Visit note: supplier of cleaning machines to contractors who clean supermarkets

They want a small self-driving scrubber-dryer for hard shop floors, to sell and rent under their own label. A cleaner teaches it a route once by walking it round. After that it repeats the route alone, also during opening hours. Volume is 2,000 a year. They aim at a works cost of 3,000 euros.

What they need:
- At least 700 m² an hour (scrubbed width times speed), from 10 litres of solution per fill. The dirty water goes back on board.
- 1.5 hours on a charge.
- At most 560 mm wide over everything, for checkout lanes. At most 720 mm long when stowed, for the cleaners' cupboard.
- At most 45 kg empty, so that two people can lift it into a van.
- Delivery ramps of 1:12, with a full tank.
- A stop within 0.25 m from full speed on the level, full, also when the power fails. It must also stop when its front touches a foot. One stop button on top.
- Shoppers must notice it behind a loaded trolley, so something must show at 1.1 m or higher. People will knock that part, and it must survive.
- Staff must be able to push and pull it when it is dead. Whatever they hold must take 60 N m at its mounting, and a person leaning on it with 400 N when it is stowed.
- Cleaners change the scrubbing and wiping parts and empty the tanks without tools. The supplier's technicians change the battery from above.
- The floor is wet, with mild detergent, grit and small litter.

It must fit the charging docks they already have on site: 29.6 V, 5 A, with four sprung fingers in two columns 110 mm apart, at 153 and 199 mm above the floor. The upper pair charges. The dock switches on when it finds a resistor across the lower pair.

---

**What the shop floor asks for**

700 m² an hour is 0.194 m²/s. A scrubbed width of 334 mm then needs 0.58 m/s, so I plan for a top speed near 0.8 m/s. With 10 kg of water I size drives and brakes for 47 kg, although my dry estimate is 34 kg. On a 1:12 ramp that mass pulls back with 47 × 9.81 × 0.083 = 38 N. On 200 mm wheels this is 1.9 N m each.

**Scrubbing in a short machine**

One disc brush 334 wide needs a hood about 340 long. My roller's hood is 135 long, so the disc would stretch the machine from 648 to about 850 mm, past the limit. Two small discs would fit, but they push litter ahead of them. I take a 70 mm roller that sweeps litter up a rubber lip into a tray behind it. A 100 W motor at 3,000 rpm drives it through a 15 to 45 tooth belt, which gives 1,000 rpm and 0.32 × 3 = 0.96 N m.

The hood is a 6063 extrusion. Its section includes the water gallery and the screw ports, so only holes remain to be made. It hangs on two parallel links 80 long. A self-locking actuator of 250 N raises it 22 mm for travel. In work the pin floats in a 16 mm slot, so the deck lies on its roller by its own weight, about 37 N, and follows the floor.

The squeegee trails on a stainless arm behind the deck and rises with it. Its curved rear blade wipes 2 × 395 × sin 30° = 395 mm, at least 28 more than the roller on each side, yet it stays under the skirt, where shelves cannot catch it. The spring gives 0.58 N/mm × 28.5 mm = 16.5 N. With the arm's weight I expect about 20 N on the blades.

**Wheels, brakes and the nose**

A geared motor 50 mm across on the axle line would fill the heights from 75 to 125 and cut through the chassis pan at 80. It would also drag when staff push a dead machine. I use direct-drive hub motors of 4 N m, twice what the ramp takes, and 10 at peak. Each sits in a die-cast hub on two 6202 bearings. The outer rings turn under the load, so their seat is tight, at 34.98. The axle carries about 207 N at the tyre, 30 mm outside the inner end of its 15 mm bearing seat: 6.2 N m over 304 mm³ is 20 MPa.

Motors alone cannot stop the machine without power, so each wheel has a spring-applied brake of 5 N m. Together they give 100 N, or 2.1 m/s². From 0.8 m/s that is 0.15 m, plus 0.04 m for a delay of 50 ms. A lever behind each wheel releases the brake by hand.

Such a stop tips the machine forward. I estimate the full machine's centre of mass at 240 up and 24 behind the axle. A roller 193.5 ahead of the axle then carries (100 × 0.24 − 461 × 0.024) / 0.1935 = 67 N. A rigid roller would lift the driven tyres at the foot of a ramp: the ramp rises 16 mm over that distance, and the roller hangs only 5 above the floor. So it is sprung, with 80 N of preload and 16 mm of travel, of which the ramp uses 11.

**Two tanks over the works**

Battery, blower and power electronics lie low in the chassis, and both tanks stand above them on an aluminium hatch. The clean tank is closed and nearly boxlike. Rotomoulding in HDPE makes it in one piece; two injection-moulded halves would need a watertight weld. Inside it measures 336 × 159 × 190, which is 10 litres after its radii and the four hollows in its long walls. The recovery tank is open at the top, so it is injection moulded in PP and the lid seals it. At 7 kPa the air lifts it with 0.346 × 0.200 × 7,000 = 484 N, so four ribs under the lid hold it down, and flutes stiffen its long walls. Both tanks have self-closing valves and lift straight out.

**Where the cost aim bites**

The big shells must be moulded to get their shape: PP for the base, PC-ABS for the body. A cast chassis would add another large die for one piece per machine. I make the chassis from 2.5 mm steel, laser cut with four bends and powder coated; bulkhead and brackets are cut and bent the same way. Motors, brakes, castors, actuator, pump and blower are catalogue parts.

**Power and stopping**

The dock's 29.6 V suits an iron phosphate pack of 25.6 V. At 20 Ah it holds 512 Wh in 4 kg; lead-acid would weigh several times that. Four plates of 52 × 18 on the rear wall meet the dock's fingers. A diode keeps them dead away from the dock and lets a flat pack charge. A resistor across the lower pair switches the dock on.

The stop button has two contacts. One feeds a relay and both brake coils. The other runs through the safety edge on the chin and feeds the second relay and the wheel drivers' logic. Either one cuts the traction and applies the brakes. Wheel leads run through the hollow axles, and the trunk and the camera's cable cross from body to lid with slack for the hinge. The brush lead, the water tube and the suction hose have length for the lift.

**Hands and shoppers**

A handle of 25 mm tube folds back round the body and locks folded or upright. A lean of 400 N puts 200 × 362 / 48 = 1,508 N on one stop pin per side. At 19.7 mm from the plate this bends the 16 mm pin with 74 MPa.

A flag stands on the lid, with its tip at 1,213. A rubber sleeve at its foot folds when somebody knocks it, at an estimated 1.5 N m.

**Building and opening it**

The chassis comes first, then wheels, deck, control box, base shell and body. Blower and battery go in through the floor's 295 × 357 opening before the hatch closes it; lid and handle follow. In use, two thumb screws free the roller's end cap, after which roller and tray draw out to the right. Two knobs free the squeegee, and six knurled screws free its blades.

**Check against the visit note**

The larger pack, the larger clean tank, the bumper and the guard against tipping back asked for below are not yet in the model that follows, and all four hold up its release.

- Width: met, 504. The roller's pull tab is the widest point on the right, 16 outside the wheel.
- Length: met, 648 with the handle folded. The larger pack and the bumper must share the 72 left.
- Mass: met by estimate, 34 kg, and still met at the 37 kg I allowed for the brakes.
- Area: met on a clear floor. The wheels reach 0.785 m/s, so 944 m² an hour at most. Near people the slower speed can bring it below 700; what remains in opening hours is to be tested.
- Fill: not shown. The 10 litres to the brim leave no slack for the rotomoulded wall, and 0.4 mm more of it takes 0.12 litres, so the tank must grow. The recovery sensor should report full at about 9.9. How much the squeegee picks up is to be tested.
- Run time: missed as the pack ages. 512 Wh / 330 W = 1.55 h when new, but 0.8 × 512 / 330 = 1.24 h at 80% of its capacity. It needs 25 Ah, which then still gives 0.8 × 640 / 330 = 1.55 h, for about 1 kg more. Hoses, control box and chassis shut the present pack in, so chassis and body must grow longer for it. The 330 W has to be measured before the pack's size is fixed.
- Ramp: met on torque, 1.9 of 4 N m per wheel, and on grip. With the water in the rear tank the tyres bear about 296 N, so the climb needs a friction of 38 / 296 = 0.13.
- Stop: 0.19 m by calculation. It needs a friction of 0.25 at the tyres, to be tested on wet tile.
- Touch: met across the 336 mm of the safety edge, missed at the corners, which it does not reach. Its rubber gives only about 10 mm, far less than the stopping distance, so it backs up the lidar and sonars. A sprung bumper must carry the edge past both corners, as far out as the tyres and the pull tab, yet leave roller and tray their way out on the right. Near people the robot must slow until it stops within the bumper's give. Both have to be worked out together, and cost length and area per hour.
- Stop button: met, on the lid.
- Repeating a taught route: to be tested.
- Marker: height met, 1,213. Knocks are to be tested.
- Lean of 400 N: met in pins and journals, missed by the machine as a whole. If one side takes it all, the pin bears 148 MPa and the 14 mm journal 110, and 304 yields at 205. The plastic elbows at the grip, and the plastic wall between the pivot's steel plates, are to be tested. The grip hangs 160 to 200 mm behind the castors' wheels, depending on how they are turned. The empty machine's centre of mass lies about 42 behind the axle, 155 ahead of castors turned forward, so it tips back at 334 × 0.155 / 0.2 = 259 N. Two skids under the chassis' rear edge would catch it too late. To clear a 1:12 ramp they must hang 78 / 12 = 6.5 above the floor. With the castors turned sideways the machine rocks 6° before they touch, and the grip then pulls with 400 × 0.176 = 70 N m against 334 × 0.206 = 69. Skids that reach further back, clear of the dock, or a grip closer to the body have to be worked out.
- 60 N m: to be tested. Pulled upright, the single lock pin takes 60 / 0.024 = 2,500 N.
- Moving it dead: met with the deck up, once both brake levers are down. If the power fails during scrubbing, the self-locking lift leaves brush and squeegee on the floor, and they drag, with 37 + 20 = 57 N at a friction of 1. The lift needs a release by hand, unless a trial shows that staff can move it like that.
- Tool-free changes and emptying: met for roller, tray, tanks, squeegee and blades. Bolts with lock nuts would leave the blades to a technician, so six knurled screws clamp them from the front. Their nuts are pressed into the rear band and cannot turn. Whether the screws stay tight has to be tested.
- Battery from above: met, after nine hatch screws and the four of the control box's cover, under which the pack's lead plugs in. The blower's mounts are screwed from below, so that job means tilting the machine.
- Dock: met on position and voltage, with plates centred 110 apart at 153 and 199. Grip and drain cap stand about 115 and 28 further back than the plates. Whether the dock leaves them room, its polarity and its resistor's value have to be asked.
- Detergent and grit: to be tested.
- Works cost: not costed. The sheet chassis, the extruded hood and the catalogue drives serve it, but quotes for 2,000 a year must be added up before release.

One more point stays open. The roller lies between the wheels, so a strip of about 80 mm on the left and 90 on the right stays unscrubbed along a shelf. The supplier has yet to say whether cleaners may mop it; if not, the machine needs a side brush.

design.py (build123d, millimetres) builds the pieces and their assembly, and ends with product, the parts list, where each made piece names the folder of its shop programs. Its other words: bodies: what moves as one, the first standing still; joins: how the copies of a body hold; joints: a tree, each at 0 in the pose drawn; stops: copies that meet at the end of a range; loops: pins that close a linkage; couples: gears, screws, belts and cables; rolls: how it runs on the floor; springs: their two ends; order: each copy with the way it comes from, and how far; show: about six seconds of the product at work; along: threaded on before the wire is fixed; carries: the load of its use; yearly: how many are made in a year; spec: the ratings, loads, sizes and flows of such a product; drives: what moves each axis; tools: tool points with their payload; harnesses: wires and cables with their ends, holds and runs, cut to length. Part 1 of 5:

FILE: design.py
"""Compact autonomous scrubber-dryer. x to the right, y forward, z up; millimetres and degrees."""
import math

from build123d import *


# ---- Shells. A row is (z, half width, rear y, front y, corner radius).
WALL = 3
BLEND, THIN_BLEND = 1.5, 1.2  # inside corners of mouldings, half of a wall of 3 or 2.5
HEM, FRONT_SEAM, FLOOR, REAR_SEAM, RIM, SHOULDER, TOP = 60, 230, 250, 314, 450, 480, 540
BASE = [(HEM, 214, -264, 232, 58), (REAR_SEAM, 199, -248, 220, 50)]
BODY = [(FRONT_SEAM, 196.5, -243.5, 217.5, 50), (RIM, 199, -246, 220, 52.5)]
WELL = [(FLOOR, 179, -218, 20, 29), (REAR_SEAM + 10, 180, -219, 21, 30)]
HOOD_BAND = [BODY[1], (SHOULDER, 198, -244, 219, 53)]
HOOD_CROWN = [HOOD_BAND[1], (490, 196.5, -241.5, 218.6, 52), (500, 193, -237, 218, 48), (510, 187.5, -230, 217, 42),
              (520, 181, -222, 215.8, 34), (530, 174, -213, 214.2, 25), (TOP, 166, -203, 212, 16)]
SEAM_SLOPE = (-90, -25)
SEAM_TAB = (28, 16)  # half width, depth
GATE_POCKET, GATE_SINK, GATE_POINT = 6, 0.6, 1.8  # a gate on a face that seats lies sunk, in a pocket that ends in a drill's point
BASE_GATE, HOOD_GATE = (189, -100, REAR_SEAM), (145, -10, TOP - WALL)  # under the body; under the panel
BASE_SCREWS = [(x, -232) for x in (-100, 100)]
TRUNK_HOLES, TRUNK_HOLE, TRUNK_Z = [(x, 186) for x in (-70, 70)], 20, FLOOR + 12  # on towers, above any spill
SCUPPER, SCUPPER_D, SCUPPER_END = (120, 180), 12, 130  # a spill in the tank bay runs down a hose, past the electrics, to the brush
SHELL_TIES = [(x, 206) for x in (-72, 72)]
# Half width, rear, front, corner radius. Battery and blower lift out here; boards, fuse, filter, pump and lift lie open
HATCH, HATCH_OPENING = (165, -213.5, 164, 20), (147.5, -203.5, 154, 7)
HATCH_GASKET, HATCH_Z = 3, FLOOR + WALL + 2  # bosses stop the squeeze at a third
HATCH_SCREWS, HATCH_BOSS = [(0, y) for y in (-196, -87, 148)], 10
SPINE_HALF, SPINE_Z, SPINE_TIP = 22.5, 238, -80  # a sunk arm of the floor, which keeps the hoses on when the hatch is off
CONTACT = (52, 18, 2)
CONTACTS = [(x, z) for z in (199, 153) for x in (-55, 55)]
STUD_PITCH, STUD_HOLE = 30, 5.8
DRAIN_Z, CAP_FLANK, CAP_HEIGHT, CAP_TURN = 110, 20.5, 24, 10
SONARS = [(x, 210) for x in (-105, 105)]
# A drop sensor looks off its axis, and its peg clocks it: in front onto the floor just outside each tyre's track and 300 ahead of
# the nose roller, at the rear outside and behind each castor
CLIFFS, REAR_CLIFF = [(x, 210) for x in (-135, 135)], (-215, 103)
CLIFF_BEAM, CLIFF_ROLL, REAR_CLIFF_BEAM, REAR_CLIFF_ROLL, CLIFF_PEG, PEG_HOLE = 40, 27, 60, 15, 14.5, 3.2
POD_HOLE = 19
CHIN = [(32, 168, 190, 254, 14), (72, 167, 190, 253, 13)]  # carries the safety edge at the height of a toe
COWL = [(HEM, 34, 190, 250, 12), (180, 32, 190, 248, 10)]  # over the nose strut
CHIN_ROOT = [(228, HEM), (234, CHIN[0][0])]  # (y, z) where the chin's ends hang below the hem
EDGE, EDGE_RAIL, EDGE_Z, EDGE_SCREWS, EDGE_LEAD = (336, 22, 20), 6, 45, (-135, -45, 45, 135), -90  # length, height, depth
EDGE_TIE_Z = 90  # two holes for the tie that keeps its lead off the deck
CAMERA_Z, CAMERA_WINDOW, WINDOW_SHEET = 410, (92, 22), 2
VENTS, VENT_D, VENT_IN_Z, VENT_OUT = range(-55, 56, 11), 6, 360, (217.6, 505)  # cooling air for the computer

# ---- Chassis
SHEET, THIN_SHEET, FRAME_SHEET = 2.5, 1.5, 2
PAN, CHASSIS_HALF, CHASSIS_REAR, CHASSIS_NOSE, BULKHEAD_Y = 80, 172, -235, 185, 70
PAN_TOP = PAN + SHEET
EDGE_BREAK = 0.5  # under the pan's rear edge, where a hand reaches in below the drain
CLINCH_HOLE = {4: 5.4, 5: 6.4}
CLEAR = {3: 3.4, 4: 4.5, 5: 5.5, 6: 6.6}
BODY_SCREWS = [(x, y) for x in (-157, 157) for y in (-180, -20, 140)]
BULKHEAD_SCREWS = [(54, 156), (54, 188)]
RAIL_Y, RAIL_SIDE_SCREWS, RAIL_SCREW_Z, RAIL_TOP_SCREWS, RAIL_SCREW_X = 85, (-70, 70), 209, (-50, 50), 189
CASTER_X, CASTER_Y, CASTER_PITCH, CASTER_D, CASTER_TRAIL = 125, -177, 40, 60, 20
NOSE_SHEET, NOSE_Y, NOSE_Z, NOSE_TUBE = 3, 218, 184, (20, 1.5)
NOSE_HALF, NOSE_SCREWS = CHASSIS_HALF - SHEET - NOSE_SHEET, [(y, NOSE_Z) for y in (144, 174)]
NOSE_POST, STRUT_SCREWS = (31, 118), [(x, z) for x in (-16, 16) for z in (130, 160)]  # half width, foot
# The anti-tip roller is sprung. Its 80 N carry the 68 N of a braked stop with a full tank; at the foot of a 1:12 ramp it gives way,
# and the tyres keep 120 N or more. It bottoms at a break of 6 degrees.
NOSE_ROLLER_D, NOSE_ROLLER_WIDTH, NOSE_CLEARANCE, NOSE_TRAVEL = 30, 20, 5, 16
NOSE_PIN, STRUT, STRUT_COLLAR = (233.5, NOSE_CLEARANCE + NOSE_ROLLER_D / 2), (62, 170), (100, 104)

# ---- Wheels. Their pieces run along z, outward from the tyre's inner face.
WHEEL_D, WHEEL_X, WHEEL_Y, LUGS = 200, 210, 40, 10
AXLE_Z = WHEEL_D / 2
HUB_R, HUB_FACE, TYRE_SHOULDER, COVER_SCREW_R = 83, 29, 93, 74
WHEEL_BEARINGS = (-16, 1)
HUB_SEAT = 34.98  # 35 N7: the outer rings of the 6202 turn under the load, so they sit tight
AXLE_END, AXLE_TIP, AXLE_BORE, AXLE_FLAT, STATOR_FLAT, STATOR_SEAT = -88, 26, 8, 8, 6.5, 15
CLAMP_X, CLAMP_LENGTH, CLAMP_WIDTH, CLAMP_BOLTS, AXLE_PLATE = 146, 38, 52, (20, 34), 6  # screwed from below
# Two brakes of 5 N m stop 47 kg from 0.8 m/s in 0.19 m, their 50 ms included, and hold it on a 1:12 ramp
BRAKE_D, BRAKE_BACK, BRAKE_DISC, BRAKE_LEAD_R, BRAKE_TURN = 88, CHASSIS_HALF - WHEEL_X, (-24, -20), 32, 15
BRAKE_SCREW_R, BRAKE_EAR, BRAKE_PILOT = 50, 3, 20.1  # the bore centres the case on the axle
BRAKE_GAP, SPLINE_PLAY = 0.15, 0.45  # at each face of the disc; at each flank of the hub's cast splines
RELEASE_SEAT, RELEASE_RING, RELEASE_ARM, RELEASE_EYE, RELEASE_SWING = (-31, -28), (74, 82), 12, (-165, -40), 10

# ---- Brush deck and lift
BRUSH_D, BRUSH_Y = 70, 172
BRUSH_Z = BRUSH_D / 2
DECK_HALF, DECK_REAR, DECK_FRONT, DECK_HEM, DECK_TOP, END_PLATE = 172, 80, 215, 12, 79, 3
DECK_EAVE, DECK_RIDGE = (DECK_REAR, 52), (112, DECK_TOP)  # the slope between them turns litter down into the tray, and clears the brakes
SCREW_PORTS = [(190, 73, 225), (209, 20, 135), (95, 57, -50), (118, 73, -90)]  # y, z, the way the port opens
THUMB_PORTS, CORNER_PORTS = SCREW_PORTS[:2], SCREW_PORTS[2:]
LIFT, DROP = 22, 8  # up for travel, and down for work, from where bristles and blades just touch the floor
TYRE_AT, TYRE_ROOM = (WHEEL_Y, AXLE_Z - LIFT), WHEEL_D / 2 + 3  # the wheel as the raised deck meets it: cap and roller draw out past it at any lift
CAP_NOTCH = (219, DECK_TOP + LIFT + 5)  # front and top of their way through the skirt
GALLERY, GALLERY_D, JETS, BARB_X = (208, 71), 6, range(-140, 141, 40), 72
TRAY, TRAY_HALF = (84, 128, 8, 33), 167  # rear, front, bottom, top: 0.3 L
TONGUE_Y, TONGUE, GRIP_WIDTH, TONGUE_END = 107, (10, 3), 23.5, (-183, 190)  # rear edge; width and thickness on the left; width on the right; tips
LIP_TIP, LIP_HALF = (149, 2), 163
TRAY_PIVOT, TRAY_TURN = (0.5 - DECK_HALF, LIP_TIP[0]), 8.5  # with the roller out, the tray's right end swings forward, clear of the wheel
BELT_PITCH, MOTOR_TEETH, BRUSH_TEETH, BELT_CENTRES, BELT_PLANE = 3, 15, 45, 73.6, 14
MOTOR_SCREW_PITCH, HOUSING_SCREW_R = 36, 18
BELT_COVER_SCREWS = [(-33, 24), (33, 24)]
SPINDLE_FLAT = (3.2, 8, 21)  # from the axis, start, end
DECK_FLOAT = 16  # the slot in the actuator's rod end: at work the deck lies on its roller by its own 37 N
LINK, CHEEK_HALF, LINK_HALF, PIN_D = 80, 35, 31, 8
CLIP_AT = 2 * CHEEK_HALF + 0.8
DECK_PINS = [(BRUSH_Y, z) for z in (104, 154)]
LINK_DROOP = math.degrees(math.asin(LIFT / 2 / LINK))
FRAME_PINS = [(y - LINK * math.cos(math.radians(LINK_DROOP)), z + LIFT / 2) for y, z in DECK_PINS]
ACTUATOR_PIN = (122, 232)
ACTUATOR_LENGTH = math.dist(ACTUATOR_PIN, DECK_PINS[0])
STROKE, DROP_STROKE = (ACTUATOR_LENGTH - math.dist(ACTUATOR_PIN, (BRUSH_Y, DECK_PINS[0][1] + rise)) for rise in (LIFT, -DROP))
LIFT_SCREWS = [(x, z) for x in (-15, 15) for z in (138, 215)]
DECK_SCREWS = [(x, BRUSH_Y + y) for x in (-16, 16) for y in (-9, 9)]
ARM_SCREWS = [(x, 45) for x in (-17, 17)]

ARC_Y, ARC_IN, ARC_OUT, ARC_HALF = 262, 360, 392, 30
ARC_MID = (ARC_IN + ARC_OUT) / 2
DAM_AT, DAM_FOOT = ARC_HALF - 0.3, 3
BLADE, BAND, BLADE_TOP, BLADE_BOLT_Z = 3, 1, 31, 23
BLADE_BOLTS = [-27.5 + 11 * k for k in range(6)]
ARM_Z, ARM_PIN, ARM_STOP, ARM_STOP_HOLE, ARM_STOP_DROP = 34, (DECK_REAR - 14, 47), (DECK_REAR - 44, 47), 12, 1
ARM_TOP, ARM_RIM = ARM_Z + SHEET, ARM_PIN[1] + 8.5
ARM_SWING = [math.degrees(math.asin((ARM_STOP_DROP + s * (ARM_STOP_HOLE - PIN_D) / 2) / math.dist(ARM_PIN, ARM_STOP))) for s in (-1, 1)]  # 5 down, 17 up at the blades
SPRING_AT, GUIDE_HEX = (0, -68), 14
ARM_SPIGOT, PORT_SEAL, PORT_GAP = (32, 1.5, 22), (25, 42, 3), 2  # outside, wall, length; bore, outside, thickness; its fitted thickness
SQUEEGEE_KNOBS = [(x, ARC_Y - math.sqrt(ARC_MID ** 2 - x ** 2)) for x in (-150, 150)]  # reached under the hem, behind the wheels

# ---- Tanks, air and water
TANK_Z, TANK_RIM, PIPE_TOP = 264, 478, 462
TANK_PADS = [(x, y) for y in (-188, -30, 22, 138) for x in (-135, 135)]
RECOVERY = [(TANK_Z, 169, -205, -13, 24), (TANK_RIM, 173, -209, -9, 28)]  # 10 L up to the level sensor
FLUTES, FLUTE_TOP = (-105, -35, 35, 105), 464
END_FLANGE = 9  # the rim is so much wider on the plain end walls, and keeps them under the lid's seal against the vacuum
CLEAN_TANK, CLEAN_Y, CLEAN_WALL, CLEAN_CORNER = (344, 167, 198), 81, 4, 14  # 10 L
INLET, BLOWER, EXHAUST, DRAIN, FLOAT = (0, ARC_Y - ARC_MID), (-86, -150), (-64, -214), (0, -168), (-86, -86)
# Each hose tail plugs into a sleeve seal in the tank's floor, which stays tight over 10 of lift. At 7 kPa the vacuum draws the tank up
# with 480 N: it rises TANK_LIFT, onto the lid's hold-downs, and its floor bows by 3 more.
TAIL_D, TAIL_LENGTH, TAIL_SEATS = 32, (22, 45), (SPINE_Z + WALL, FLOOR)  # under and over the flange's seat; the seats at inlet and blower
SLEEVE_SEAL, SOCKET_DEPTH, TANK_LIFT = (44, 10), 34, 0.5
HOLD_DOWNS = [(x, y) for x in (FLUTES[0], FLUTES[-1]) for y in (RECOVERY[0][2] + 6, RECOVERY[0][3] - 6)]
FILLER, FILLER_D, FILLER_TOP, OUTLET = (-100, 70), 50, 474, (128, 102)
OUTLET_STEM, DRAIN_STEM, STEM_TOP, VALVE_HOLE = 10, 19, TANK_Z + 13, 12  # a tank's hole is VALVE_HOLE wider than the stem that opens its valve
HATCH_PORTS, GROMMET_WALL = [(INLET, TAIL_D), (BLOWER, TAIL_D), (DRAIN, DRAIN_STEM), (OUTLET, OUTLET_STEM)], 3
TANK_HANDLE, TANK_HANDLE_PITCH = (20, CLEAN_Y, TANK_Z + CLEAN_TANK[2]), 130
PIPE_D = (33.2, 29.2)  # a standpipe's foot and top
FULL_AT, EMPTY_AT = (-90, 435), (70, 282)  # the level sensors on the left wall; the float ball, half under water, seats 13 above full
MOUNT_R, MOUNT_TURN, MOUNT_HEIGHT = 42, 21, 15
BATTERY, BATTERY_AT, BATTERY_PAD = (122, 132, 158), (85.5, -136), 3  # eight 40135 cells, upright
BATTERY_Z, BATTERY_WALL, BATTERY_SCREWS = PAN_TOP + THIN_SHEET + BATTERY_PAD, 40, [(50, -180), (120, -95)]
FILTER_AT, PUMP_AT, VALVE_AT = (OUTLET[0], 228), (118, 126), (BARB_X + 7, 222)
FILTER_EARS, PUMP_EARS, VALVE_EARS = 26, 25, 22

# ---- Control box and boards
BOX = [(125, 142.7, -55.7, 55.7, 5), (200, 144, -57, 57, 6.3)]
BOX_WALL, BOARD, BOARD_Z, LANE_Z, SEAL_SHEET = 2.5, 1.6, 135, 186, 3
BOX_FEET = [(x, y) for x in (-42, 42) for y in (-24, 24)]
BOX_EARS = [(x, y) for x in (-125, 125) for y in (-60.5, 60.5)]
WHEEL_PORT_X, WHEEL_PORT, BRAKE_PORT_X, BRAKE_PORT = 102, 18, 122, 9  # with their slit grommets out, the plugs pass
POWER_BOARD, POWER_HOLES = (146, 100), [(x, y) for x in (-68, 0, 68) for y in (-45, 45)] + [(-68, 0), (68, 0)]
DRIVER_BOARD, DRIVER_HOLES = (62, 74), [(x, y) for x in (-26.5, 26.5) for y in (-32.5, 32.5)]
DRIVERS = [(107, -13), (-107, -13)]
FRONT_LANES = {"brush": (-88, 4.5), "left sensors": (-74, 3.5), "levels": (-60, 3), "lift": (-46, 2.4),
               "trunk": (46, 4.5), "right sensors": (60, 3), "dosing": (74, 3.2)}  # x, hole
REAR_LANES = {"left drop": (-68, 2), "blower": (-56, 4.5), "dock": (-34, 5), "battery": (44, 9), "right drop": (68, 2)}
TIE_BRIDGES, WALL_BRIDGE, TIE_MOUNT = [(-36, -105), (-36, -205)], (-110, 103), 4.4
FRONT_NOTCHES, REAR_NOTCHES, NOTCH_Z = [(-96, -38), (38, 82)], [(-74, -26), (34, 74)], 176

# ---- Lid
PANEL = (152, -187, 207)  # half width, rear, front
PANEL_EDGE = [(TOP - WALL, 0.8), (TOP - WALL + 0.6, 0), (TOP - 0.8, 0.05), (TOP, 3)]  # z, inset: a bevel runs all round, and a chamfer clears the seat's round
GRIP_RECESS = [(522, 72, 46, 98, 5), (TOP, 76, 40, 100, 7)]
LIGHT, LIGHT_Y = (52, 10), 90
SCREEN, SCREEN_AT, BEZEL = (80, 52), (-94, 165), 4
BROW = (124, 18, 1.5)
STOP_AT, LIDAR_AT = (106, 138), (0, 160)
PLINTH, TURRET_FOOT, TURRET_TOP, TURRET_D, TURRET_SCREW_R = 548, 568, 583, 72, 31
PLINTH_RIBS = (0, 180, 255, 285)
SOCKET_HEIGHT, POLE_D, POLE_FOOT, POLE_TOP = 35, 8, 607, 1206
FLAG_SLEEVE = (POLE_D, 13, 7, SOCKET_HEIGHT)  # bore, outside, foot, top: lets a knocked flag fold over at about 1.5 N m
CLOTH, PENNANT_FOLD, PENNANT_TURN = 0.4, 2, 20
PENNANT_CREASE = [(76, 1012), (5, 1192)]
PENNANT_HOIST = [(0, 1192), (0, 925), (4, 925), (70, 992)]
PENNANT_FLY = [(-7, 1183), (-17, 1135), (-27, 1000), (-38, 785), (-34, 785), (-21, 965), (-14, 996)]
LINER_Z, LINER_WALL, TOWER_TOP, HEAD_Z, GASKET = 484, 2.5, 520, 494, 8
POST_X, STAY_Y = 146, 146
HOOD_POSTS = [(x, y) for x in (-POST_X, POST_X) for y in (-110, 20, STAY_Y)]
PANEL_POSTS = [(s * x, y) for x, y in ((110, -158), (122, 88), (45, 182)) for s in (-1, 1)]
SEALING_WASHER = 1
LINER_PORT, TRUNK_SOCKET, SOCKET_HOLE = (-85, 180), (85, 180), (16, 11)
FAN_AT, FAN, FAN_HOLES = (-52, 42), (40, 10), [(-16, -16), (16, 16)]
HEAD_BOARD, HEAD_AT, HEAD_HOLES = (80, 64), (70, -5), [(x, y) for x in (-35, 35) for y in (-27, 27)]
COMPUTER_AT, COMPUTER_HOLES = (-58, -25), [(x, y) for x in (-56, 56) for y in (-28, 28)]
SWITCH_AT = (146, 56)
HINGE, HINGE_X, HINGE_PITCH, HINGE_REACH, LID_SWING = (226, RIM), 102, 30, 18, 80
FRAME_SCREWS = [(x, 438) for x in (-60, 60)]
STAY_FOOT, STAY_HEAD, STAY_X, STAY_BRACKET_X, STAY_SHEET = (-7, 416), (STAY_Y, 466), 182.4, 189, 3
STAY_SCREWS = [(s * POST_X + x, STAY_Y) for s in (-1, 1) for x in (-15, 15)]
LATCH_PIN, LATCH_SPRING_Z, LATCH_BACK, LATCH_ABUTMENT = (-232, 489), 468, -235, -222
LATCH_SWING = 11
BUTTON = (48, 408, 435)  # half width, bottom, top

# ---- Handle. Its own frame stands on the pivot, with the arms toward -y.
PIVOT, HANDLE_RISE, HANDLE_HALF, HANDLE_REACH, CROSSBAR = (5, 471), 3, 224, 362, 272
TUBE_D, TUBE_WALL, JOINT_D, ELBOW_R, ELBOW_LEG, TEE_RUN, TEE_LEG = 25, 2, 32, 26, 62, 25, 54
TUBE_GROOVE, ELBOW_COLLAR = (4, 0.8), (34.5, 30)  # diameter, depth; diameter, length
ELBOW_SCREW, TEE_SCREW, TUBE_START, KNUCKLE_SCREW, KNUCKLE_TAIL, KNUCKLE_D, KNUCKLE_FLATS = 46, 38, 58, 76, 30, 28, 20.4
SLEEVE = (34, 134)
SHUT_OFF = 3  # the lean of the elbows' and tees' ends
LOCK_R, LOCK_PIN_D, LOCK_THREAD, LOCK_PULL = 24, 8, 12, 6
PAD_IN, PAD_OUT, PIVOT_PLATE, PLATE_HOLE = 195.6, 199.3, 5, 14
JOURNAL_D, JOURNAL, BUSH_D = 14, 23, 16  # the handle turns on the boss itself; the screw only keeps it on
STOP_D, FOLDED_STOP, RAISED_STOP = 16, 48, 26  # along the arm and along the tail; a lean of 400 N on the folded grip gives 74 MPa in a pin
PLATE_SEAT = [(-44, 405), (30, 405), (31, RIM), (-45, RIM)]  # stands square on the drafted wall
PLATE_SCREWS = [(y, z) for y in (-33, 19) for z in (416, 437)]
BOSS_LENGTH = HANDLE_HALF - KNUCKLE_FLATS / 2 - 1 - PAD_OUT - PIVOT_PLATE

# ---- Turned outlines, (radius, z)
AXLE = [(AXLE_BORE / 2 + 1, AXLE_END), (9, AXLE_END), (10, AXLE_END + 1), (10, -17), (9.5, -16), (7.5, -16), (7.5, 12), (7.15, 12),
        (7.15, 13.1), (7.5, 13.1), (7.5, AXLE_TIP - 1), (7, AXLE_TIP), (AXLE_BORE / 2, AXLE_TIP), (AXLE_BORE / 2, AXLE_END + 1)]
HUB_BORE = [(18, 16), (HUB_SEAT / 2, 15.5), (HUB_SEAT / 2, 13.85), (18.5, 13.85), (18.5, 12), (HUB_SEAT / 2, 12), (HUB_SEAT / 2, -16), (14.5, -16),
            (14.5, -18), (16, -18), (16, -24.5), (16.5, -25)]  # seats for two 6202, a DIN 472 ring and a 20 x 32 seal
MAGNET_SEAT = [(65.5, HUB_FACE), (63, HUB_FACE - 2.5), (63, -5), (60, -5)]  # its chamfer holds the cover's O-ring
INNER_SPACER, OUTER_SPACER, SPACER_LENGTH = (15.2, 20), (30, 34.9), 6
HOUSING = [(11.5, 0), (22, 0), (22, 5), (15, 5), (15, 21), (14, 22), (8, 22), (8, 20), (11, 20), (11, 0.5)]  # seat for two 608
SPINDLE = [(4.5, -24), (5, -24), (5, -14.5), (4.7, -14), (4, -14), (4, 20.5), (3.5, 21)]
DOG, DOG_END = 14, -42
ROLLER_PLAY = (0.5, 2)  # at the dog and at the idler: room for the sawn hood and for a core 40 K warmer
IDLER = [(0, 0), (3.5, 0), (4, 0.5), (4, 7), (5.5, 7), (5.5, 9), (7.9, 9), (7.9, 24), (5.9, 26), (0, 26)]
LIFT_PIN = [(0, -2), (5.5, -2), (5.5, 0), (3.97, 0), (3.97, CLIP_AT), (3.5, CLIP_AT), (3.5, CLIP_AT + 1), (3.97, CLIP_AT + 1),
            (3.97, CLIP_AT + 2.8), (3.2, CLIP_AT + 3.6), (0, CLIP_AT + 3.6)]
SPRING_GUIDE = [(0, -7), (2, -7), (2.5, -6.5), (2.5, -1.5), (1.9, -1.5), (1.9, 0), (4, 0), (4, 14), (4, 59), (3, 60), (0, 60)]  # hexagon from 0 to 14
STAY_PIN = [(0, -5.5), (2, -5.5), (2.5, -5), (2.5, -1.5), (1.9, -1.5), (1.9, 0), (3.95, 0), (3.95, 13), (0, 13)]
STAY_PIN_HEAD = (10, 3.5)  # across flats, height
PLATE_SPIGOT = [(0, -PIVOT_PLATE), (PLATE_HOLE / 2 - 0.6, -PIVOT_PLATE), (PLATE_HOLE / 2 - 0.1, 0.5 - PIVOT_PLATE), (PLATE_HOLE / 2 - 0.1, 0)]
BOSS_END, JOURNAL_R, BOSS_THREAD = BOSS_LENGTH + JOURNAL, (JOURNAL_D - 0.05) / 2, 16
PIVOT_BOSS = [*PLATE_SPIGOT, (10.5, 0), (10.5, BOSS_LENGTH), (JOURNAL_R, BOSS_LENGTH), (JOURNAL_R, BOSS_END - 0.5), (JOURNAL_R - 0.5, BOSS_END), (0, BOSS_END)]
STOP_PIN = [*PLATE_SPIGOT, (STOP_D / 2, 0), (STOP_D / 2, 24), (0, 24)]
KNUCKLE = [(0, -TUBE_START - 34), (9.4, -TUBE_START - 34), (10.4, -TUBE_START - 33), (10.4, -TUBE_START), (KNUCKLE_D / 2, -TUBE_START),
           (KNUCKLE_D / 2, KNUCKLE_TAIL - 3), (KNUCKLE_D / 2 - 3, KNUCKLE_TAIL), (0, KNUCKLE_TAIL)]
KNUCKLE_CHEEK = -33
FLAG_SOCKET = [(0, -11), (2.4, -11), (3, -10.4), (3, -2), (2.3, -2), (2.3, 0), (10.5, 0), (10.5, 2), (FLAG_SLEEVE[1] / 2, FLAG_SLEEVE[2]),
               (POLE_D / 2, FLAG_SLEEVE[2]), (POLE_D / 2, 15), (3, 16), (0, 16)]
FINIAL_D, FINIAL_FOOT = 15, -5

X, Y, Z = Vector(1, 0, 0), Vector(0, 1, 0), Vector(0, 0, 1)
SIDES = (1, -1)


# ======== Features that the pieces share

def cut(*tools):
    add(list(tools), mode=Mode.SUBTRACT)


def block(x0, x1, y0, y1, z0, z1):
    return Solid.make_box(abs(x1 - x0), abs(y1 - y0), abs(z1 - z0), Plane((min(x0, x1), min(y0, y1), min(z0, z1))))


def rod(start, way, d, length, end_d=None):
    """A cylinder, or a cone that ends at end_d."""
    plane = Plane(Vector(start), z_dir=way)
    return Solid.make_cone(d / 2, end_d / 2, length, plane) if end_d else Solid.make_cylinder(d / 2, length, plane)


def pilot(start, way, d, depth):
    """The drafted hole for a thread-forming screw."""
    return rod(start, way, d + 0.011 * depth, depth, d - 0.011 * depth)


def tub(*rows, ruled=True):
    """A loft through rounded rectangles."""
    with BuildPart() as part:
        for z, half, rear, front, radius in rows:
            with BuildSketch(Plane.XY.offset(z)), Locations((0, (rear + front) / 2)):
                RectangleRounded(2 * half, front - rear, radius)
        loft(ruled=ruled)
    return part.part


def row(rows, z, inset=0.0):
    """The section of a straight taper at height z, set in all round."""
    share = (z - rows[0][0]) / (rows[-1][0] - rows[0][0])
    _, half, rear, front, radius = (a + (b - a) * share for a, b in zip(rows[0], rows[-1]))
    return z, half - inset, rear + inset, front - inset, max(radius - inset, 0.5)


def taper(rows, z0, z1, inset=0.0):
    return tub(row(rows, z0, inset), row(rows, z1, inset))


def pad(x, y, width, depth, z0, z1, draft=1.0, radius=0.0):
    """A rib, pad or pocket that is width x depth at z0 and narrows toward z1."""
    loss = abs(z1 - z0) * math.tan(math.radians(draft))
    with BuildPart() as part:
        for z, less in ((z0, 0), (z1, loss)):
            with BuildSketch(Plane((x, y, z))):
                if radius:
                    RectangleRounded(width - 2 * less, depth - 2 * less, radius - less)
                else:
                    Rectangle(width - 2 * less, depth - 2 * less)
        loft(ruled=True)
    return part.part


def turned(outline):
    with BuildPart() as part:
        with BuildSketch(Plane.XZ):
            Polygon(*outline, align=None)
        revolve(axis=Axis.Z)
    return part.part


def ring(bore, outside, z0, z1):
    return turned([(bore / 2, z0), (outside / 2, z0), (outside / 2, z1), (bore / 2, z1)])


def prism(plane, corners, start, end, radius=0.0):
    """An outline on a plane, extruded between two distances along its normal."""
    with BuildPart() as part:
        with BuildSketch(plane.offset(start)) as sketch:
            Polygon(*corners, align=None)
            if radius:
                fillet(sketch.vertices(), radius)
        extrude(amount=end - start, dir=plane.z_dir)
    return part.part


def folded(plane, path, thickness, start, end):
    """Sheet bent square along a centre line, with an inside radius of one thickness."""
    with BuildPart() as part:
        with BuildSketch(plane.offset(start)):
            with BuildLine():
                FilletPolyline(*path, radius=1.5 * thickness)
            trace(line_width=thickness)
        extrude(amount=end - start, dir=plane.z_dir)
    return part.part


def drilled(blank, holes):
    """A blank with its holes, each (mouth, way in, diameter, depth)."""
    with BuildPart() as part:
        add(blank)
        for at, way, d, depth in holes:
            cut(rod(Vector(at) - way, way, d, depth + 1))
    return part.part


def inside_corners(builder, *levels, longer=0):
    """The sharp inside edges of the piece so far: all, or those that lie level at these heights."""
    sides = {}
    for face in builder.faces():
        for edge in face.edges():
            sides.setdefault(edge, []).append(face)

    def wanted(edge):
        return edge.length > longer and (not levels or any(all(abs((edge @ t).Z - z) < 0.02 for t in (0, 0.5)) for z in levels))

    def hollow(edge, faces):
        first, second = (face.normal_at(edge @ 0.5) for face in faces)
        return first.cross(second).dot(edge % 0.5) < -0.4

    return ShapeList(edge for edge, faces in sides.items() if len(faces) == 2 and wanted(edge) and hollow(edge, faces))


def sink_gate(at):
    """The pocket over a gate, and the dimple under it that keeps the wall."""
    cut(Pos(at) * turned([(0, 0), (GATE_POCKET / 2, 0), (GATE_POCKET / 2, -GATE_SINK), (0, -GATE_SINK - GATE_POINT)]))
    add(rod(Vector(at) - Z * WALL, -Z, GATE_POCKET + 3, GATE_POINT, 3))


def circle(radius, count, first=0.0, centre=(0, 0)):
    turns = [math.radians(first + 360 * k / count) for k in range(count)]
    return [(centre[0] + radius * math.cos(a), centre[1] + radius * math.sin(a)) for a in turns]


def hexagon(flats, z0, z1):
    with BuildPart() as part:
        with BuildSketch(Plane.XY.offset(z0)):
            RegularPolygon(flats / 2, 6, major_radius=False)
        extrude(amount=z1 - z0)
    return part.part


def grid(centre, dx, dy):
    return [(centre[0] + i * dx / 2, centre[1] + j * dy / 2) for i in (-1, 1) for j in (-1, 1)]


def facing(at, way):
    """A place whose z looks along way."""
    return Plane(Vector(at), x_dir=Y if abs(way.X) > 0.9 else X, z_dir=way).location


def on_wall(rows, end, x, z, depth=0.0):
    """A place on the front (end 1) or rear (end -1) wall of a shell: z looks out, y up the wall."""
    index = 3 if end > 0 else 2
    lean = (rows[1][index] - rows[0][index]) / (rows[1][0] - rows[0][0])
    return Plane((x, row(rows, z)[index], z), x_dir=X * -end, z_dir=(0, end, -end * lean)).offset(-depth).location


def wall_hole(place, d):
    return place.position, -Plane(place).z_dir, d, WALL + 1


def toward(start, end, x=0.0):
    """A place on a cross pin at (y, z) whose z looks toward another pin."""
    return Plane((x, *start), x_dir=X, z_dir=(0, end[0] - start[0], end[1] - start[1])).location


FRONT_VIEW = Plane.XZ  # its normal is -y


# ======== Shells

def under_seam(lift=0.0):
    """All that lies under the stepped seam between base and body."""
    rear, front = (y + lift / 2 for y in SEAM_SLOPE)
    return prism(Plane.YZ, [(-400, 0), (400, 0), (400, FRONT_SEAM + lift), (front, FRONT_SEAM + lift), (rear, REAR_SEAM + lift), (-400, REAR_SEAM + lift)], -400, 400)


def base_cutouts():
    """The wheel arches, and the notches under the drain, for the idler cap and for the body's tab."""
    with BuildPart() as arch:
        with BuildSketch(Plane.YZ.offset(190)):
            with BuildLine():
                reach = WHEEL_D / 2 + 6
                arc = CenterArc((WHEEL_Y, AXLE_Z), reach, 5, 170)
                Polyline(arc @ 1, (WHEEL_Y - reach - 5, HEM - 10), (WHEEL_Y + reach + 5, HEM - 10), arc @ 0)
            make_face()
        extrude(amount=200)
    return [arch.part, mirror(arch.part, Plane.YZ, mode=Mode.PRIVATE),
            prism(FRONT_VIEW, [(-60, HEM - 10), (60, HEM - 10), (44, HEM + 16), (-44, HEM + 16)], 240, 400, 6),
            prism(Plane.YZ, [(WHEEL_Y, HEM - 10), (CAP_NOTCH[0] + 3, HEM - 10), CAP_NOTCH, (WHEEL_Y, CAP_NOTCH[1])], 170, 390, 6),
            pad(0, -305, 2 * SEAM_TAB[0] + 2, 190, REAR_SEAM + 10, REAR_SEAM - SEAM_TAB[1] - 0.5, 3)]


def before_chin():
    """All that lies over the hem, or under it ahead of the chin's root."""
    return prism(Plane.YZ, [(0, HEM), *CHIN_ROOT, (400, CHIN[0][0]), (400, 400), (0, 400)], -400, 400)


def nose_rooms(inset):
    return [taper(rows, rows[0][0] - 1, rows[1][0] - inset, inset) for rows in (CHIN, COWL)]


def base_moulding():
    with BuildPart() as part:
        add(tub(*BASE))
        add(under_seam(), mode=Mode.INTERSECT)
        add([tub(*CHIN) & before_chin(), tub(*COWL)])
        cut(taper(BASE, HEM - 1, REAR_SEAM, WALL) & under_seam(-WALL), *nose_rooms(WALL))
        cut(tub((FRONT_SEAM - 10, 181.5, -221, 200, 31), (REAR_SEAM + 1, 182.5, -222, 201, 32)))
        add([rod((x, y, REAR_SEAM - 1), -Z, 8.6, 12, 8.2) for x, y in BASE_SCREWS])
        cut(*[pilot((x, y, REAR_SEAM - 13), Z, 3.3, 13) for x, y in BASE_SCREWS])
        cut(*[rod((s * RAIL_SCREW_X, RAIL_Y + y, FRONT_SEAM), -Z, 5, WALL) for s in SIDES for y in RAIL_TOP_SCREWS])
        cut(*[rod((x, y, FRONT_SEAM), -Z, 4, WALL) for x, y in SHELL_TIES])
        cut(*base_cutouts())
        sink_gate(BASE_GATE)
    return part.part


STUDS = [(x + s * STUD_PITCH / 2, z) for x, z in CONTACTS for s in (-1, 1)]
CLIFF_SEATS = ([on_wall(BASE, 1, x, z) * Rot(0, 0, -math.copysign(CLIFF_ROLL, x)) for x, z in CLIFFS]
               + [Plane((s * CHASSIS_HALF, *REAR_CLIFF), x_dir=Y * s, z_dir=X * s).location * Rot(0, 0, -s * REAR_CLIFF_ROLL) for s in (-1, 1)])
CLIFF_SENSORS = [f"{name}-{k}" for name in ("Cliff sensor", "Rear cliff sensor") for k in (1, 2)]
BASE_HOLES = ([wall_hole(on_wall(BASE, -1, x, z), STUD_HOLE) for x, z in STUDS] + [wall_hole(on_wall(BASE, -1, 0, DRAIN_Z), 24.5)]
              + [wall_hole(seat * Pos(0, CLIFF_PEG), PEG_HOLE) for seat in CLIFF_SEATS[:2]]
              + [wall_hole(on_wall(CHIN, 1, x, EDGE_Z), CLEAR[4]) for x in EDGE_SCREWS] + [wall_hole(on_wall(CHIN, 1, EDGE_LEAD, EDGE_Z), 8)]
              + [wall_hole(on_wall(BASE, 1, EDGE_LEAD + s * 4, EDGE_TIE_Z), PEG_HOLE) for s in SIDES]
              + [wall_hole(on_wall(BASE, 1, x, z), POD_HOLE) for x, z in SONARS + CLIFFS])


def make_base_shell():
    return drilled(base_moulding(), BASE_HOLES)


def body_windows():
    """The latch's window in the rear wall and the camera's in the front."""
    half, bottom, top = BUTTON
    with BuildPart() as part:
        for plane, z, size, radius in ((FRONT_VIEW.offset(236), (bottom + top) / 2 + 0.3, (2 * half + 2, top - bottom + 2), 3),
                                       (Plane((0, 210, 0), x_dir=-X, z_dir=Y), CAMERA_Z, CAMERA_WINDOW, 6)):
            with BuildSketch(plane), Locations((0, z)):
                RectangleRounded(*size, radius)
            extrude(amount=90, taper=-1)
    return part.part.solids().sort_by(Axis.Y)


def body_room():
    with BuildPart() as part:
        add(taper(BODY, FLOOR + WALL, RIM + 1, WALL))
        cut(under_seam(WALL))
        add(taper(WELL, FLOOR + WALL, WELL[1][0], WALL))
    return part.part


def hatch_outline(outline, z0, z1, draft=0):
    half, rear, front, radius = outline
    return pad(0, (rear + front) / 2, 2 * half, front - rear, z0, z1, draft, radius)


def make_service_hatch():
    """It is screwed down on its gasket under the tanks, and each stem passes it in a grommet"""
    holes = [(at, CLEAR[5]) for at in BODY_SCREWS + HATCH_SCREWS] + [(at, d + 2 * GROMMET_WALL) for at, d in HATCH_PORTS]
    return drilled(hatch_outline(HATCH, 0, SHEET), [((*at, 0), Z, d, SHEET) for at, d in holes])


def make_hatch_gasket():
    with BuildPart() as part:
        add(hatch_outline(HATCH, 0, HATCH_GASKET))
        cut(hatch_outline(HATCH_OPENING, 0, HATCH_GASKET), *[rod((x, y, 0), Z, HATCH_BOSS - 0.5, HATCH_GASKET) for x, y in BODY_SCREWS])
    return part.part


def tank_guides():
    """A ramp at each corner of each tank leads it onto its ports"""
    _, half, rear, front, radius = RECOVERY[0]
    tanks = (((0, (rear + front) / 2), 2 * half, front - rear, radius), ((0, CLEAN_Y), *CLEAN_TANK[:2], CLEAN_CORNER))
    ramp = pad(6.3, 0, 11.2, 2.6, FLOOR + 1, TANK_Z + 44, 0.6) & prism(FRONT_VIEW, [(0, FLOOR), (14, FLOOR), (14, TANK_Z + 43), (9, TANK_Z + 43), (0, TANK_Z + 26)], -2, 2)
    return [Pos(x, y) * Rot(0, 0, turn) * Pos(corner + 0.2, 0) * ramp for centre, width, depth, corner in tanks
            for (x, y), turn in zip(grid(centre, width - 2 * corner, depth - 2 * corner), (210, 150, -30, 30))]


def body_moulding():
    with BuildPart() as part:
        add(tub(*BODY))
        cut(under_seam())
        add(tub(*WELL))
        _, half, rear, front, radius = row(BODY, FLOOR, WALL)
        cut(tub((FRONT_SEAM - 1, half + 0.3, rear - 0.3, front + 0.3, radius + 0.3), (FLOOR, half, rear, front, radius)))
        cut(body_room())
        fillet(inside_corners(part), BLEND)
        add(pad(0, row(BODY, REAR_SEAM)[2] + 1.7, 2 * SEAM_TAB[0], 3.2, REAR_SEAM + 1, REAR_SEAM - SEAM_TAB[1]))
        fillet(inside_corners(part, REAR_SEAM).sort_by(Axis.Y)[-1], BLEND)
        add([prism(Plane.YZ, PLATE_SEAT, s * 197, s * PAD_OUT) for s in SIDES])
        # The hatch's opening, the spine with its root and ribs, the front lug, and the bosses
        spine_top, root = SPINE_Z + WALL, HATCH_OPENING[1]
        cut(hatch_outline(HATCH_OPENING, FLOOR + WALL, FLOOR, 1))
        add([pad(0, (root - 1 + SPINE_TIP) / 2, 2 * SPINE_HALF, SPINE_TIP - root + 1, spine_top, SPINE_Z),
             pad(0, root - 1.6, 2 * SPINE_HALF + 1, WALL, FLOOR + 1, SPINE_Z - 13), pad(0, root - 0.5, 2 * SPINE_HALF - 0.4, WALL, spine_top, FLOOR + WALL)])
        add([pad(s * (SPINE_HALF - 1.3), (root - 2 + SPINE_TIP) / 2, 2.2, SPINE_TIP - root, SPINE_Z, SPINE_Z - 12) for s in SIDES])
        fillet(inside_corners(part, longer=10).filter_by(lambda edge: abs(edge.center().X) < SPINE_HALF - 1 and edge.center().Z <= FLOOR + 0.1), BLEND)
        add(pad(0, HATCH_OPENING[2] - 4, 24, 18, FLOOR, FLOOR + WALL, 1, 4))
        add([rod((x, y, z), Z, HATCH_BOSS + 0.4, HATCH_Z - z, HATCH_BOSS) for (x, y), z in zip(HATCH_SCREWS, (spine_top, spine_top, FLOOR + WALL))])
        add([rod((*HATCH_SCREWS[2], FLOOR), -Z, HATCH_BOSS + 0.3, 7, HATCH_BOSS), *[rod((x, y, FLOOR + WALL), Z, 9.2, HATCH_Z - FLOOR - WALL, 9) for x, y in BODY_SCREWS]])
        cut(*[pilot((x, y, HATCH_Z), -Z, 5.88, 10) for x, y in HATCH_SCREWS], *[rod((x, y, HATCH_Z), -Z, 6.1, HATCH_Z - FLOOR, 6) for x, y in BODY_SCREWS])
        cut(*[rod((*at, spine_top), -Z, d + 0.1, WALL, d) for at, d in ((DRAIN, 24.5), (INLET, TAIL_D + 0.3))])
        # Tank guides, cable towers and scupper
        add([*tank_guides(), rod((*SCUPPER, FLOOR), -Z, SCUPPER_D + 1, 16, SCUPPER_D + 0.6)])
        cut(rod((*SCUPPER, FLOOR + WALL), -Z, 8.4, 16 + WALL, 8))
        for x, y in TRUNK_HOLES:
            add(rod((x, y, FLOOR + WALL), Z, 30.6, TRUNK_Z - FLOOR, 30))
            cut(rod((x, y, FLOOR), Z, 24.6, TRUNK_Z - FLOOR, 24), rod((x, y, TRUNK_Z), Z, TRUNK_HOLE, WALL))
        fillet(inside_corners(part, FLOOR + WALL, TRUNK_Z, longer=50).filter_by(GeomType.CIRCLE), BLEND)
        cut(*[rod((x, y, REAR_SEAM), Z, 5, WALL) for x, y in BASE_SCREWS])
        cut(*body_windows())
    return part.part


HINGE_SCREWS = [s * HINGE_X + k * HINGE_PITCH / 2 for s in SIDES for k in (-1, 1)]
BODY_HOLES = ([((s * PAD_OUT, y, z), X * -s, CLEAR[5], 5) for s in SIDES for y, z in PLATE_SCREWS + [STAY_FOOT]]
              + [wall_hole(on_wall(BODY, 1, x, VENT_IN_Z), VENT_D) for x in VENTS]
              + [wall_hole(on_wall(BODY, 1, x, z), CLEAR[5]) for x, z in FRAME_SCREWS + [(x, RIM - HINGE_REACH) for x in HINGE_SCREWS]])


def make_body():
    return drilled(body_moulding(), BODY_HOLES)


def hood_moulding():
    half, rear, front = PANEL
    # The wall is measured square to the bevel, so the room is set in further as the bevel flattens
    room = [(z - 0.05 * (z - SHOULDER), w - WALL + 0.03 * (z - SHOULDER), a + WALL - 0.03 * (z - SHOULDER), b - WALL, r - WALL + 0.02 * (z - SHOULDER))
            for z, w, a, b, r in HOOD_CROWN]
    with BuildPart() as part:
        add([tub(*HOOD_BAND), tub(*HOOD_CROWN, ruled=False)])
        cut(taper(HOOD_BAND, RIM - 1, SHOULDER, WALL), tub(*room, ruled=False))
        add(tub((TOP - 2 * WALL, half + 2.6, rear - 2.6, front + 3.6, 8), (TOP - 1, half + 3, rear - 3, front + 4, 8.4)))
        fillet(inside_corners(part), THIN_BLEND)
        add([pad(math.copysign(POST_X + 22, x), y, 44, 2, TOP - 2, TOWER_TOP + 2, 0.6) & tub(*HOOD_CROWN).moved(Pos(0, 0, -1.5)) for x, y in HOOD_POSTS])  # gussets
        cut(tub((TOP - WALL, half + 0.4, rear - 0.4, front + 0.4, 6.4), (TOP + 1, half + 0.5, rear - 0.5, front + 0.5, 6.5)))
        fillet(inside_corners(part, TOP - WALL, longer=half), THIN_BLEND)
        cut(pad(0, (rear + front) / 2, 2 * half - 28, front - rear - 28, TOP, TOP - 10, 0, 10))
        add([rod((x, y, TOP - 5), -Z, 8.6, TOP - 5 - TOWER_TOP, 8.1) for x, y in HOOD_POSTS])
        fillet(inside_corners(part, TOP - 2 * WALL).filter_by(GeomType.CIRCLE), THIN_BLEND)
        cut(*[pilot((x, y, TOWER_TOP), Z, 3.3, 14) for x, y in HOOD_POSTS])
        sink_gate(HOOD_GATE)
    return part.part


HOOD_HOLES = [wall_hole(on_wall(HOOD_BAND, 1, x, RIM + HINGE_REACH), CLEAR[5]) for x in HINGE_SCREWS] + [((x, *VENT_OUT), -Y, VENT_D, WALL + 1) for x in VENTS]


def make_top_surround():
    return drilled(hood_moulding(), HOOD_HOLES)


TURRET_SCREWS = circle(TURRET_SCREW_R, 3, 30, LIDAR_AT)

def make_lid_panel():
    half, rear, front = PANEL
    with BuildPart() as part:
        add(tub(*[(z, half - inset, rear + inset, front - inset, 6 - inset) for z, inset in PANEL_EDGE]))
        add(taper(GRIP_RECESS, GRIP_RECESS[0][0] - WALL, TOP - 1, -WALL))
        fillet(part.edges().group_by(Axis.Z)[0], BLEND + WALL)
        cut(taper(GRIP_RECESS, GRIP_RECESS[0][0], TOP + 1))
        cut(pad(0, LIGHT_Y, LIGHT[0] - 6, LIGHT[1] - 4, TOP, TOP - 30, 0, 1))
        cut(pad(0, rear + 11, 100, 12, TOP + 1, TOP - 1.2, 10, 3))
        cut(*[pad(s * (GRIP_RECESS[1][1] + 2), GRIP_RECESS[1][3] + 10, 1.8, 50, TOP + 1, TOP - 0.6, 15) for s in SIDES])  # seams
        add(pad(0, front - PANEL_EDGE[-1][1] - 0.5 - BROW[1] / 2, *BROW[:2], TOP, TOP + BROW[2], 45, 5))
        add(pad(*SCREEN_AT, SCREEN[0] + 2 * BEZEL + 1, SCREEN[1] + 2 * BEZEL + 1, TOP, TOP + 2, 30, 6))
        cut(pad(*SCREEN_AT, SCREEN[0] + 0.8, SCREEN[1] + 0.8, TOP + 3, TOP, 3, 3.4))
        add(rod((*LIDAR_AT, TOP - 1), Z, 87, PLINTH - TOP + 1, 79))
        rib = pad(43, 0, 10, 2.4, TOP, PLINTH - 0.5, 2) & prism(FRONT_VIEW, [(36, TOP), (47.5, TOP), (43, PLINTH), (36, PLINTH)], -2, 2)
        add([Pos(LIDAR_AT) * rib.rotate(Axis.Z, turn) for turn in PLINTH_RIBS])
        cut(rod((*LIDAR_AT, TOP - WALL), Z, 82, PLINTH - TOP, 75), rod((*LIDAR_AT, TOP), Z, 53, 10))
        cut(*[rod((x, y, TOP), Z, CLEAR[3], 10) for x, y in TURRET_SCREWS])
        cut(pad(*SCREEN_AT, SCREEN[0] - 9, SCREEN[1] - 9, TOP + 1, TOP - 5, 0, 2))
        cut(rod((*STOP_AT, TOP), -Z, 22.3, WALL))  # IEC 60947-5-1 22 mm mounting hole
        add([rod((x, y, TOP - 2), -Z, 7.6, TOP - 2 - TOWER_TOP, 7.1) for x, y in PANEL_POSTS])
        fillet(inside_corners(part, GRIP_RECESS[0][0], TOP - WALL, PLINTH - WALL), BLEND)
        cut(*[pilot((x, y, TOWER_TOP), Z, 2.8, 16) for x, y in PANEL_POSTS])
    return part.part


LINER = [(LINER_Z, 179, LATCH_ABUTMENT, 200, 32), (LATCH_PIN[1] + 4.5, 179.4, LATCH_ABUTMENT - 0.4, 200.4, 32.4)]
LATCH_EAR = BUTTON[0] + 5


def liner_moulding():
    """The dry tray under the lid"""
    floor, towers = LINER_Z + LINER_WALL, HOOD_POSTS + PANEL_POSTS
    bosses = [(cx + x, cy + y) for (cx, cy), holes in ((HEAD_AT, HEAD_HOLES), (COMPUTER_AT, COMPUTER_HOLES), (FAN_AT, FAN_HOLES)) for x, y in holes]
    with BuildPart() as part:
        add(tub(*LINER))
        cut(taper(LINER, floor, 500, LINER_WALL))
        # Ribs carry the tank's vacuum
        add([pad(x, y, 12, 2.4, LINER_Z, FLUTE_TOP + WALL + TANK_LIFT) for x, y in HOLD_DOWNS])
        add([pad(0, y, 355, 2, floor - 1, floor + 24, 0.6) for y in (-186, -132, -78)])
        add([pad(x, -149, 2.1, 143, floor - 1, floor + 23, 0.6) for x in (-128, -78, -26, 26, 78, 128)])
        add([pad(x, -30, 2.2, 97, floor - 1, floor + height, 0.6) for x, height in ((-128, 22), (-78, 5.5), (-26, 5.5), (26, 5.5), (78, 5.5), (128, 22))])
        add([pad(s * LATCH_EAR, LATCH_ABUTMENT + 18.5, 2.4, 36, floor - 1, floor + 16, 0.6) for s in SIDES])  # behind the latch's ears
        fillet(inside_corners(part, longer=10).filter_by(lambda edge: abs((edge % 0.5).Z) > 0.9), THIN_BLEND + 0.1)
        fillet(inside_corners(part, LINER_Z, floor), THIN_BLEND)
        add([rod((x, y, LINER_Z + 1), Z, 19, TOWER_TOP - LINER_Z - 1, 16) for x, y in towers])
        cut(*[rod((x, y, LINER_Z), Z, 14, TOWER_TOP - LINER_WALL - LINER_Z, 11.4) for x, y in towers], *[rod((x, y, LINER_Z), Z, 4.6, 40) for x, y in towers])
        add([rod((x, y, floor - 1), Z, 6.4, HEAD_Z - floor + 1, 6) for x, y in bosses])
        # The fan's collar, over a grille
        add(turned([(18.6, floor - 1), (20.8, floor - 1), (20.6, HEAD_Z), (18.8, HEAD_Z)]).moved(Pos(FAN_AT)))
        fillet(inside_corners(part, floor, TOWER_TOP - LINER_WALL), THIN_BLEND)
        cut(*[pad(FAN_AT[0] + x, FAN_AT[1], 4.5, 34 - abs(x), LINER_Z - 1, floor + 1, 1, 2) for x in (-13, -6.5, 0, 6.5, 13)])
        cut(*[pilot((x, y, HEAD_Z), -Z, 2.3, 8.5) for x, y in bosses])
        cut(pad(*LINER_PORT, 28, 22, LINER_Z - 1, floor + 1, 0, 8), pad(*TRUNK_SOCKET, *SOCKET_HOLE, LINER_Z - 1, floor + 1, 0))
        cut(pad(*SWITCH_AT, 19.2, 12.9, LINER_Z - 1, floor + 1, 0))
        cut(*[rod((x, y, LINER_Z), Z, CLEAR[4], LINER_WALL) for x, y in STAY_SCREWS])
        # Ears for the latch's pins, and the abutment of its spring
        add([pad(s * LATCH_EAR, LATCH_ABUTMENT - 6.5, 4, 15, LINER[1][0], LINER_Z, 0.6) for s in SIDES])
        add(pad(0, LATCH_ABUTMENT + 1.5, 24, 2.9, LINER_Z, LATCH_SPRING_Z - 7, 0.6))
    return part.part


LINER_HOLES = [((s * (LATCH_EAR + 2), *LATCH_PIN), X * -s, 3, 5) for s in SIDES]


def make_lid_liner():
    return drilled(liner_moulding(), LINER_HOLES)


def make_turret_cap():
    height = TURRET_TOP - TURRET_FOOT
    with BuildPart() as part:
        add(rod((0, 0, 0), Z, TURRET_D, height, TURRET_D - 1))
        fillet(part.edges().sort_by(Axis.Z)[-1], 2.5)
        cut(rod((0, 0, 0), Z, TURRET_D - 5, height - 2.5, TURRET_D - 6), rod((0, 0, 0), Z, 6.4, height))
        add([rod((x, y, 0), Z, 6.2, height - 2, 6.6) for x, y in circle(TURRET_SCREW_R, 3, 30)])
        fillet(inside_corners(part), THIN_BLEND)
        cut(*[pilot((x, y, 0), Z, 2.3, 12.6) for x, y in circle(TURRET_SCREW_R, 3, 30)])
    return part.part


def latch_hooks(height):
    """Two ramps on the button, square to the line from the pin, so that the lid's pull cannot open the latch.

    With a positive height: the room above them, which the mould reaches through the tongue."""
    top, tip = BUTTON[2], LATCH_BACK - 13.8
    outline = [(LATCH_BACK, top), (tip + 5.2, top + 0.15), (tip + 1.6, top + 1.2), (tip, top + 1.25), (tip, top + height - 0.6), (LATCH_BACK, top + height)]
    return [prism(Plane.YZ, outline, x - 10, x + 10) & FRONT_VIEW * pad(x, top, 18, 20, -LATCH_BACK, -tip, 3) for x in (-30, 30)]


def latch_moulding():
    """A tongue whose button catches in the body's window; the slope under the button leads it in."""
    half, bottom, top = BUTTON
    back, pin_z = -LATCH_BACK, LATCH_PIN[1]
    with BuildPart() as part:
        add(FRONT_VIEW * tub((back, half + 2, bottom - 2, pin_z - 2, 3), (back + 3, half + 1.9, bottom - 1.9, pin_z - 2.1, 2.9)))
        for inset, mode in ((0, Mode.ADD), (2.5, Mode.SUBTRACT)):
            slope = prism(Plane.YZ, [(-back + 1, bottom - 4.2 + 2.4 * inset), (-back - 20, bottom + 16.8 + 1.2 * inset), (-back - 20, bottom - 10)], -60, 60)
            button = pad(0, (bottom + top) / 2, 2 * (half - inset), top - bottom - 2 * inset, back + 2 - inset, back + 14 - inset, 1, 3.5 - 0.7 * inset)
            add(FRONT_VIEW * button - slope, mode=mode)
            fillet(inside_corners(part).group_by(Axis.Y, tol_digits=2)[0], THIN_BLEND)
        cut(*latch_hooks(5))
        cut(FRONT_VIEW * pad(0, top - 3, 3, 10, back + 15, back + 13.2, 10))  # the notch that marks its middle
        add(latch_hooks(-1.5))
        add([FRONT_VIEW * pad(s * (half + 0.3), pin_z - 4, 3.2, 17, back, back - 7.5) for s in SIDES])
        add(rod((0, LATCH_BACK, LATCH_SPRING_Z), Y, 4, 8.9, 3.7))  # guides the spring and ends the travel
        add([FRONT_VIEW * pad(x, RIM + 5, 2.4, 4, back + 2, -row(HOOD_BAND, RIM + 7, WALL)[2]) for x in (-30, 30)])
    return part.part


LATCH_HOLES = [((s * (BUTTON[0] + 2), *LATCH_PIN), X * -s, 3.2, 5) for s in SIDES]


def make_latch():
    return drilled(latch_moulding(), LATCH_HOLES)


def make_tank_gasket():
    """A hollow D section on the tank's rim; squeezed by 2 it pushes with 42 N"""
    _, half, rear, front, radius = RECOVERY[1]
    with BuildSketch() as rim, Locations((0, (rear + front) / 2)):
        RectangleRounded(2 * half, front - rear, radius)
    path = rim.sketch.face().outer_wire()
    with BuildPart() as part:
        for inset, mode in ((0, Mode.ADD), (1.2, Mode.SUBTRACT)):
            with BuildSketch(Plane(path @ 0, x_dir=Z, z_dir=path % 0)) as section:
                with Locations((GASKET / 2, 0)):
                    Rectangle(GASKET - 2 * inset, 10 - 2 * inset)
                fillet(section.vertices().group_by(Axis.X)[0], 4 - inset)
            sweep(path=path, mode=mode)
    return part.part


def make_sensor_window():
    with BuildPart() as part:
        with BuildSketch():
            RectangleRounded(CAMERA_WINDOW[0] + 36, CAMERA_WINDOW[1] + 18, 12)
        extrude(amount=WINDOW_SHEET)
    return part.part


def make_contact():
    with BuildPart() as part:
        with BuildSketch():
            RectangleRounded(*CONTACT[:2], 2.5)
        extrude(amount=CONTACT[2])
    return part.part


def cap_grip(inset):
    """A knob with three lobes."""
    with BuildPart() as part:
        for z, less in ((0, inset), (CAP_HEIGHT - inset, inset + 0.6)):
            with BuildSketch(Plane.XY.offset(z)) as sketch:
                RegularPolygon(CAP_FLANK - less, 3, major_radius=False, rotation=-90)
                fillet(sketch.vertices(), 13 - less)
        loft(ruled=True)
    return part.part


def make_drain_cap(bore=24):
    with BuildPart() as part:
        add(cap_grip(0))
        fillet(part.edges().group_by(Axis.Z)[-1], 2)
        cut(cap_grip(2.5))
        cut(Pos(0, 0, 2 * CAP_HEIGHT - 5) * mirror(cap_grip(4.2), Plane.XY, mode=Mode.PRIVATE))  # the sunk face
        add(rod((0, 0, 3), Z, 30.4, 19, 30.8))
        cut(rod((0, 0, 0), Z, 22, 21.5, 21.1), rod((0, 0, 0), Z, bore, 15))  # M24 x 2
    return part.part


# ======== Chassis

CASTER_BOLTS = [p for s in SIDES for p in grid((s * CASTER_X, CASTER_Y), CASTER_PITCH, CASTER_PITCH)]
AXLE_BOLTS = [p for s in SIDES for p in grid((s * CLAMP_X, WHEEL_Y), *CLAMP_BOLTS)]
BLOWER_MOUNTS = circle(MOUNT_R, 3, MOUNT_TURN, BLOWER)
BRAKE_EARS = circle(BRAKE_SCREW_R, 6, 30)[:3]
BRAKE_SCREWS, BRAKE_LEAD = circle(BRAKE_SCREW_R, 6, 30 + BRAKE_TURN, (WHEEL_Y, AXLE_Z))[:3], circle(BRAKE_LEAD_R, 1, 90 + BRAKE_TURN, (WHEEL_Y, AXLE_Z))[0]
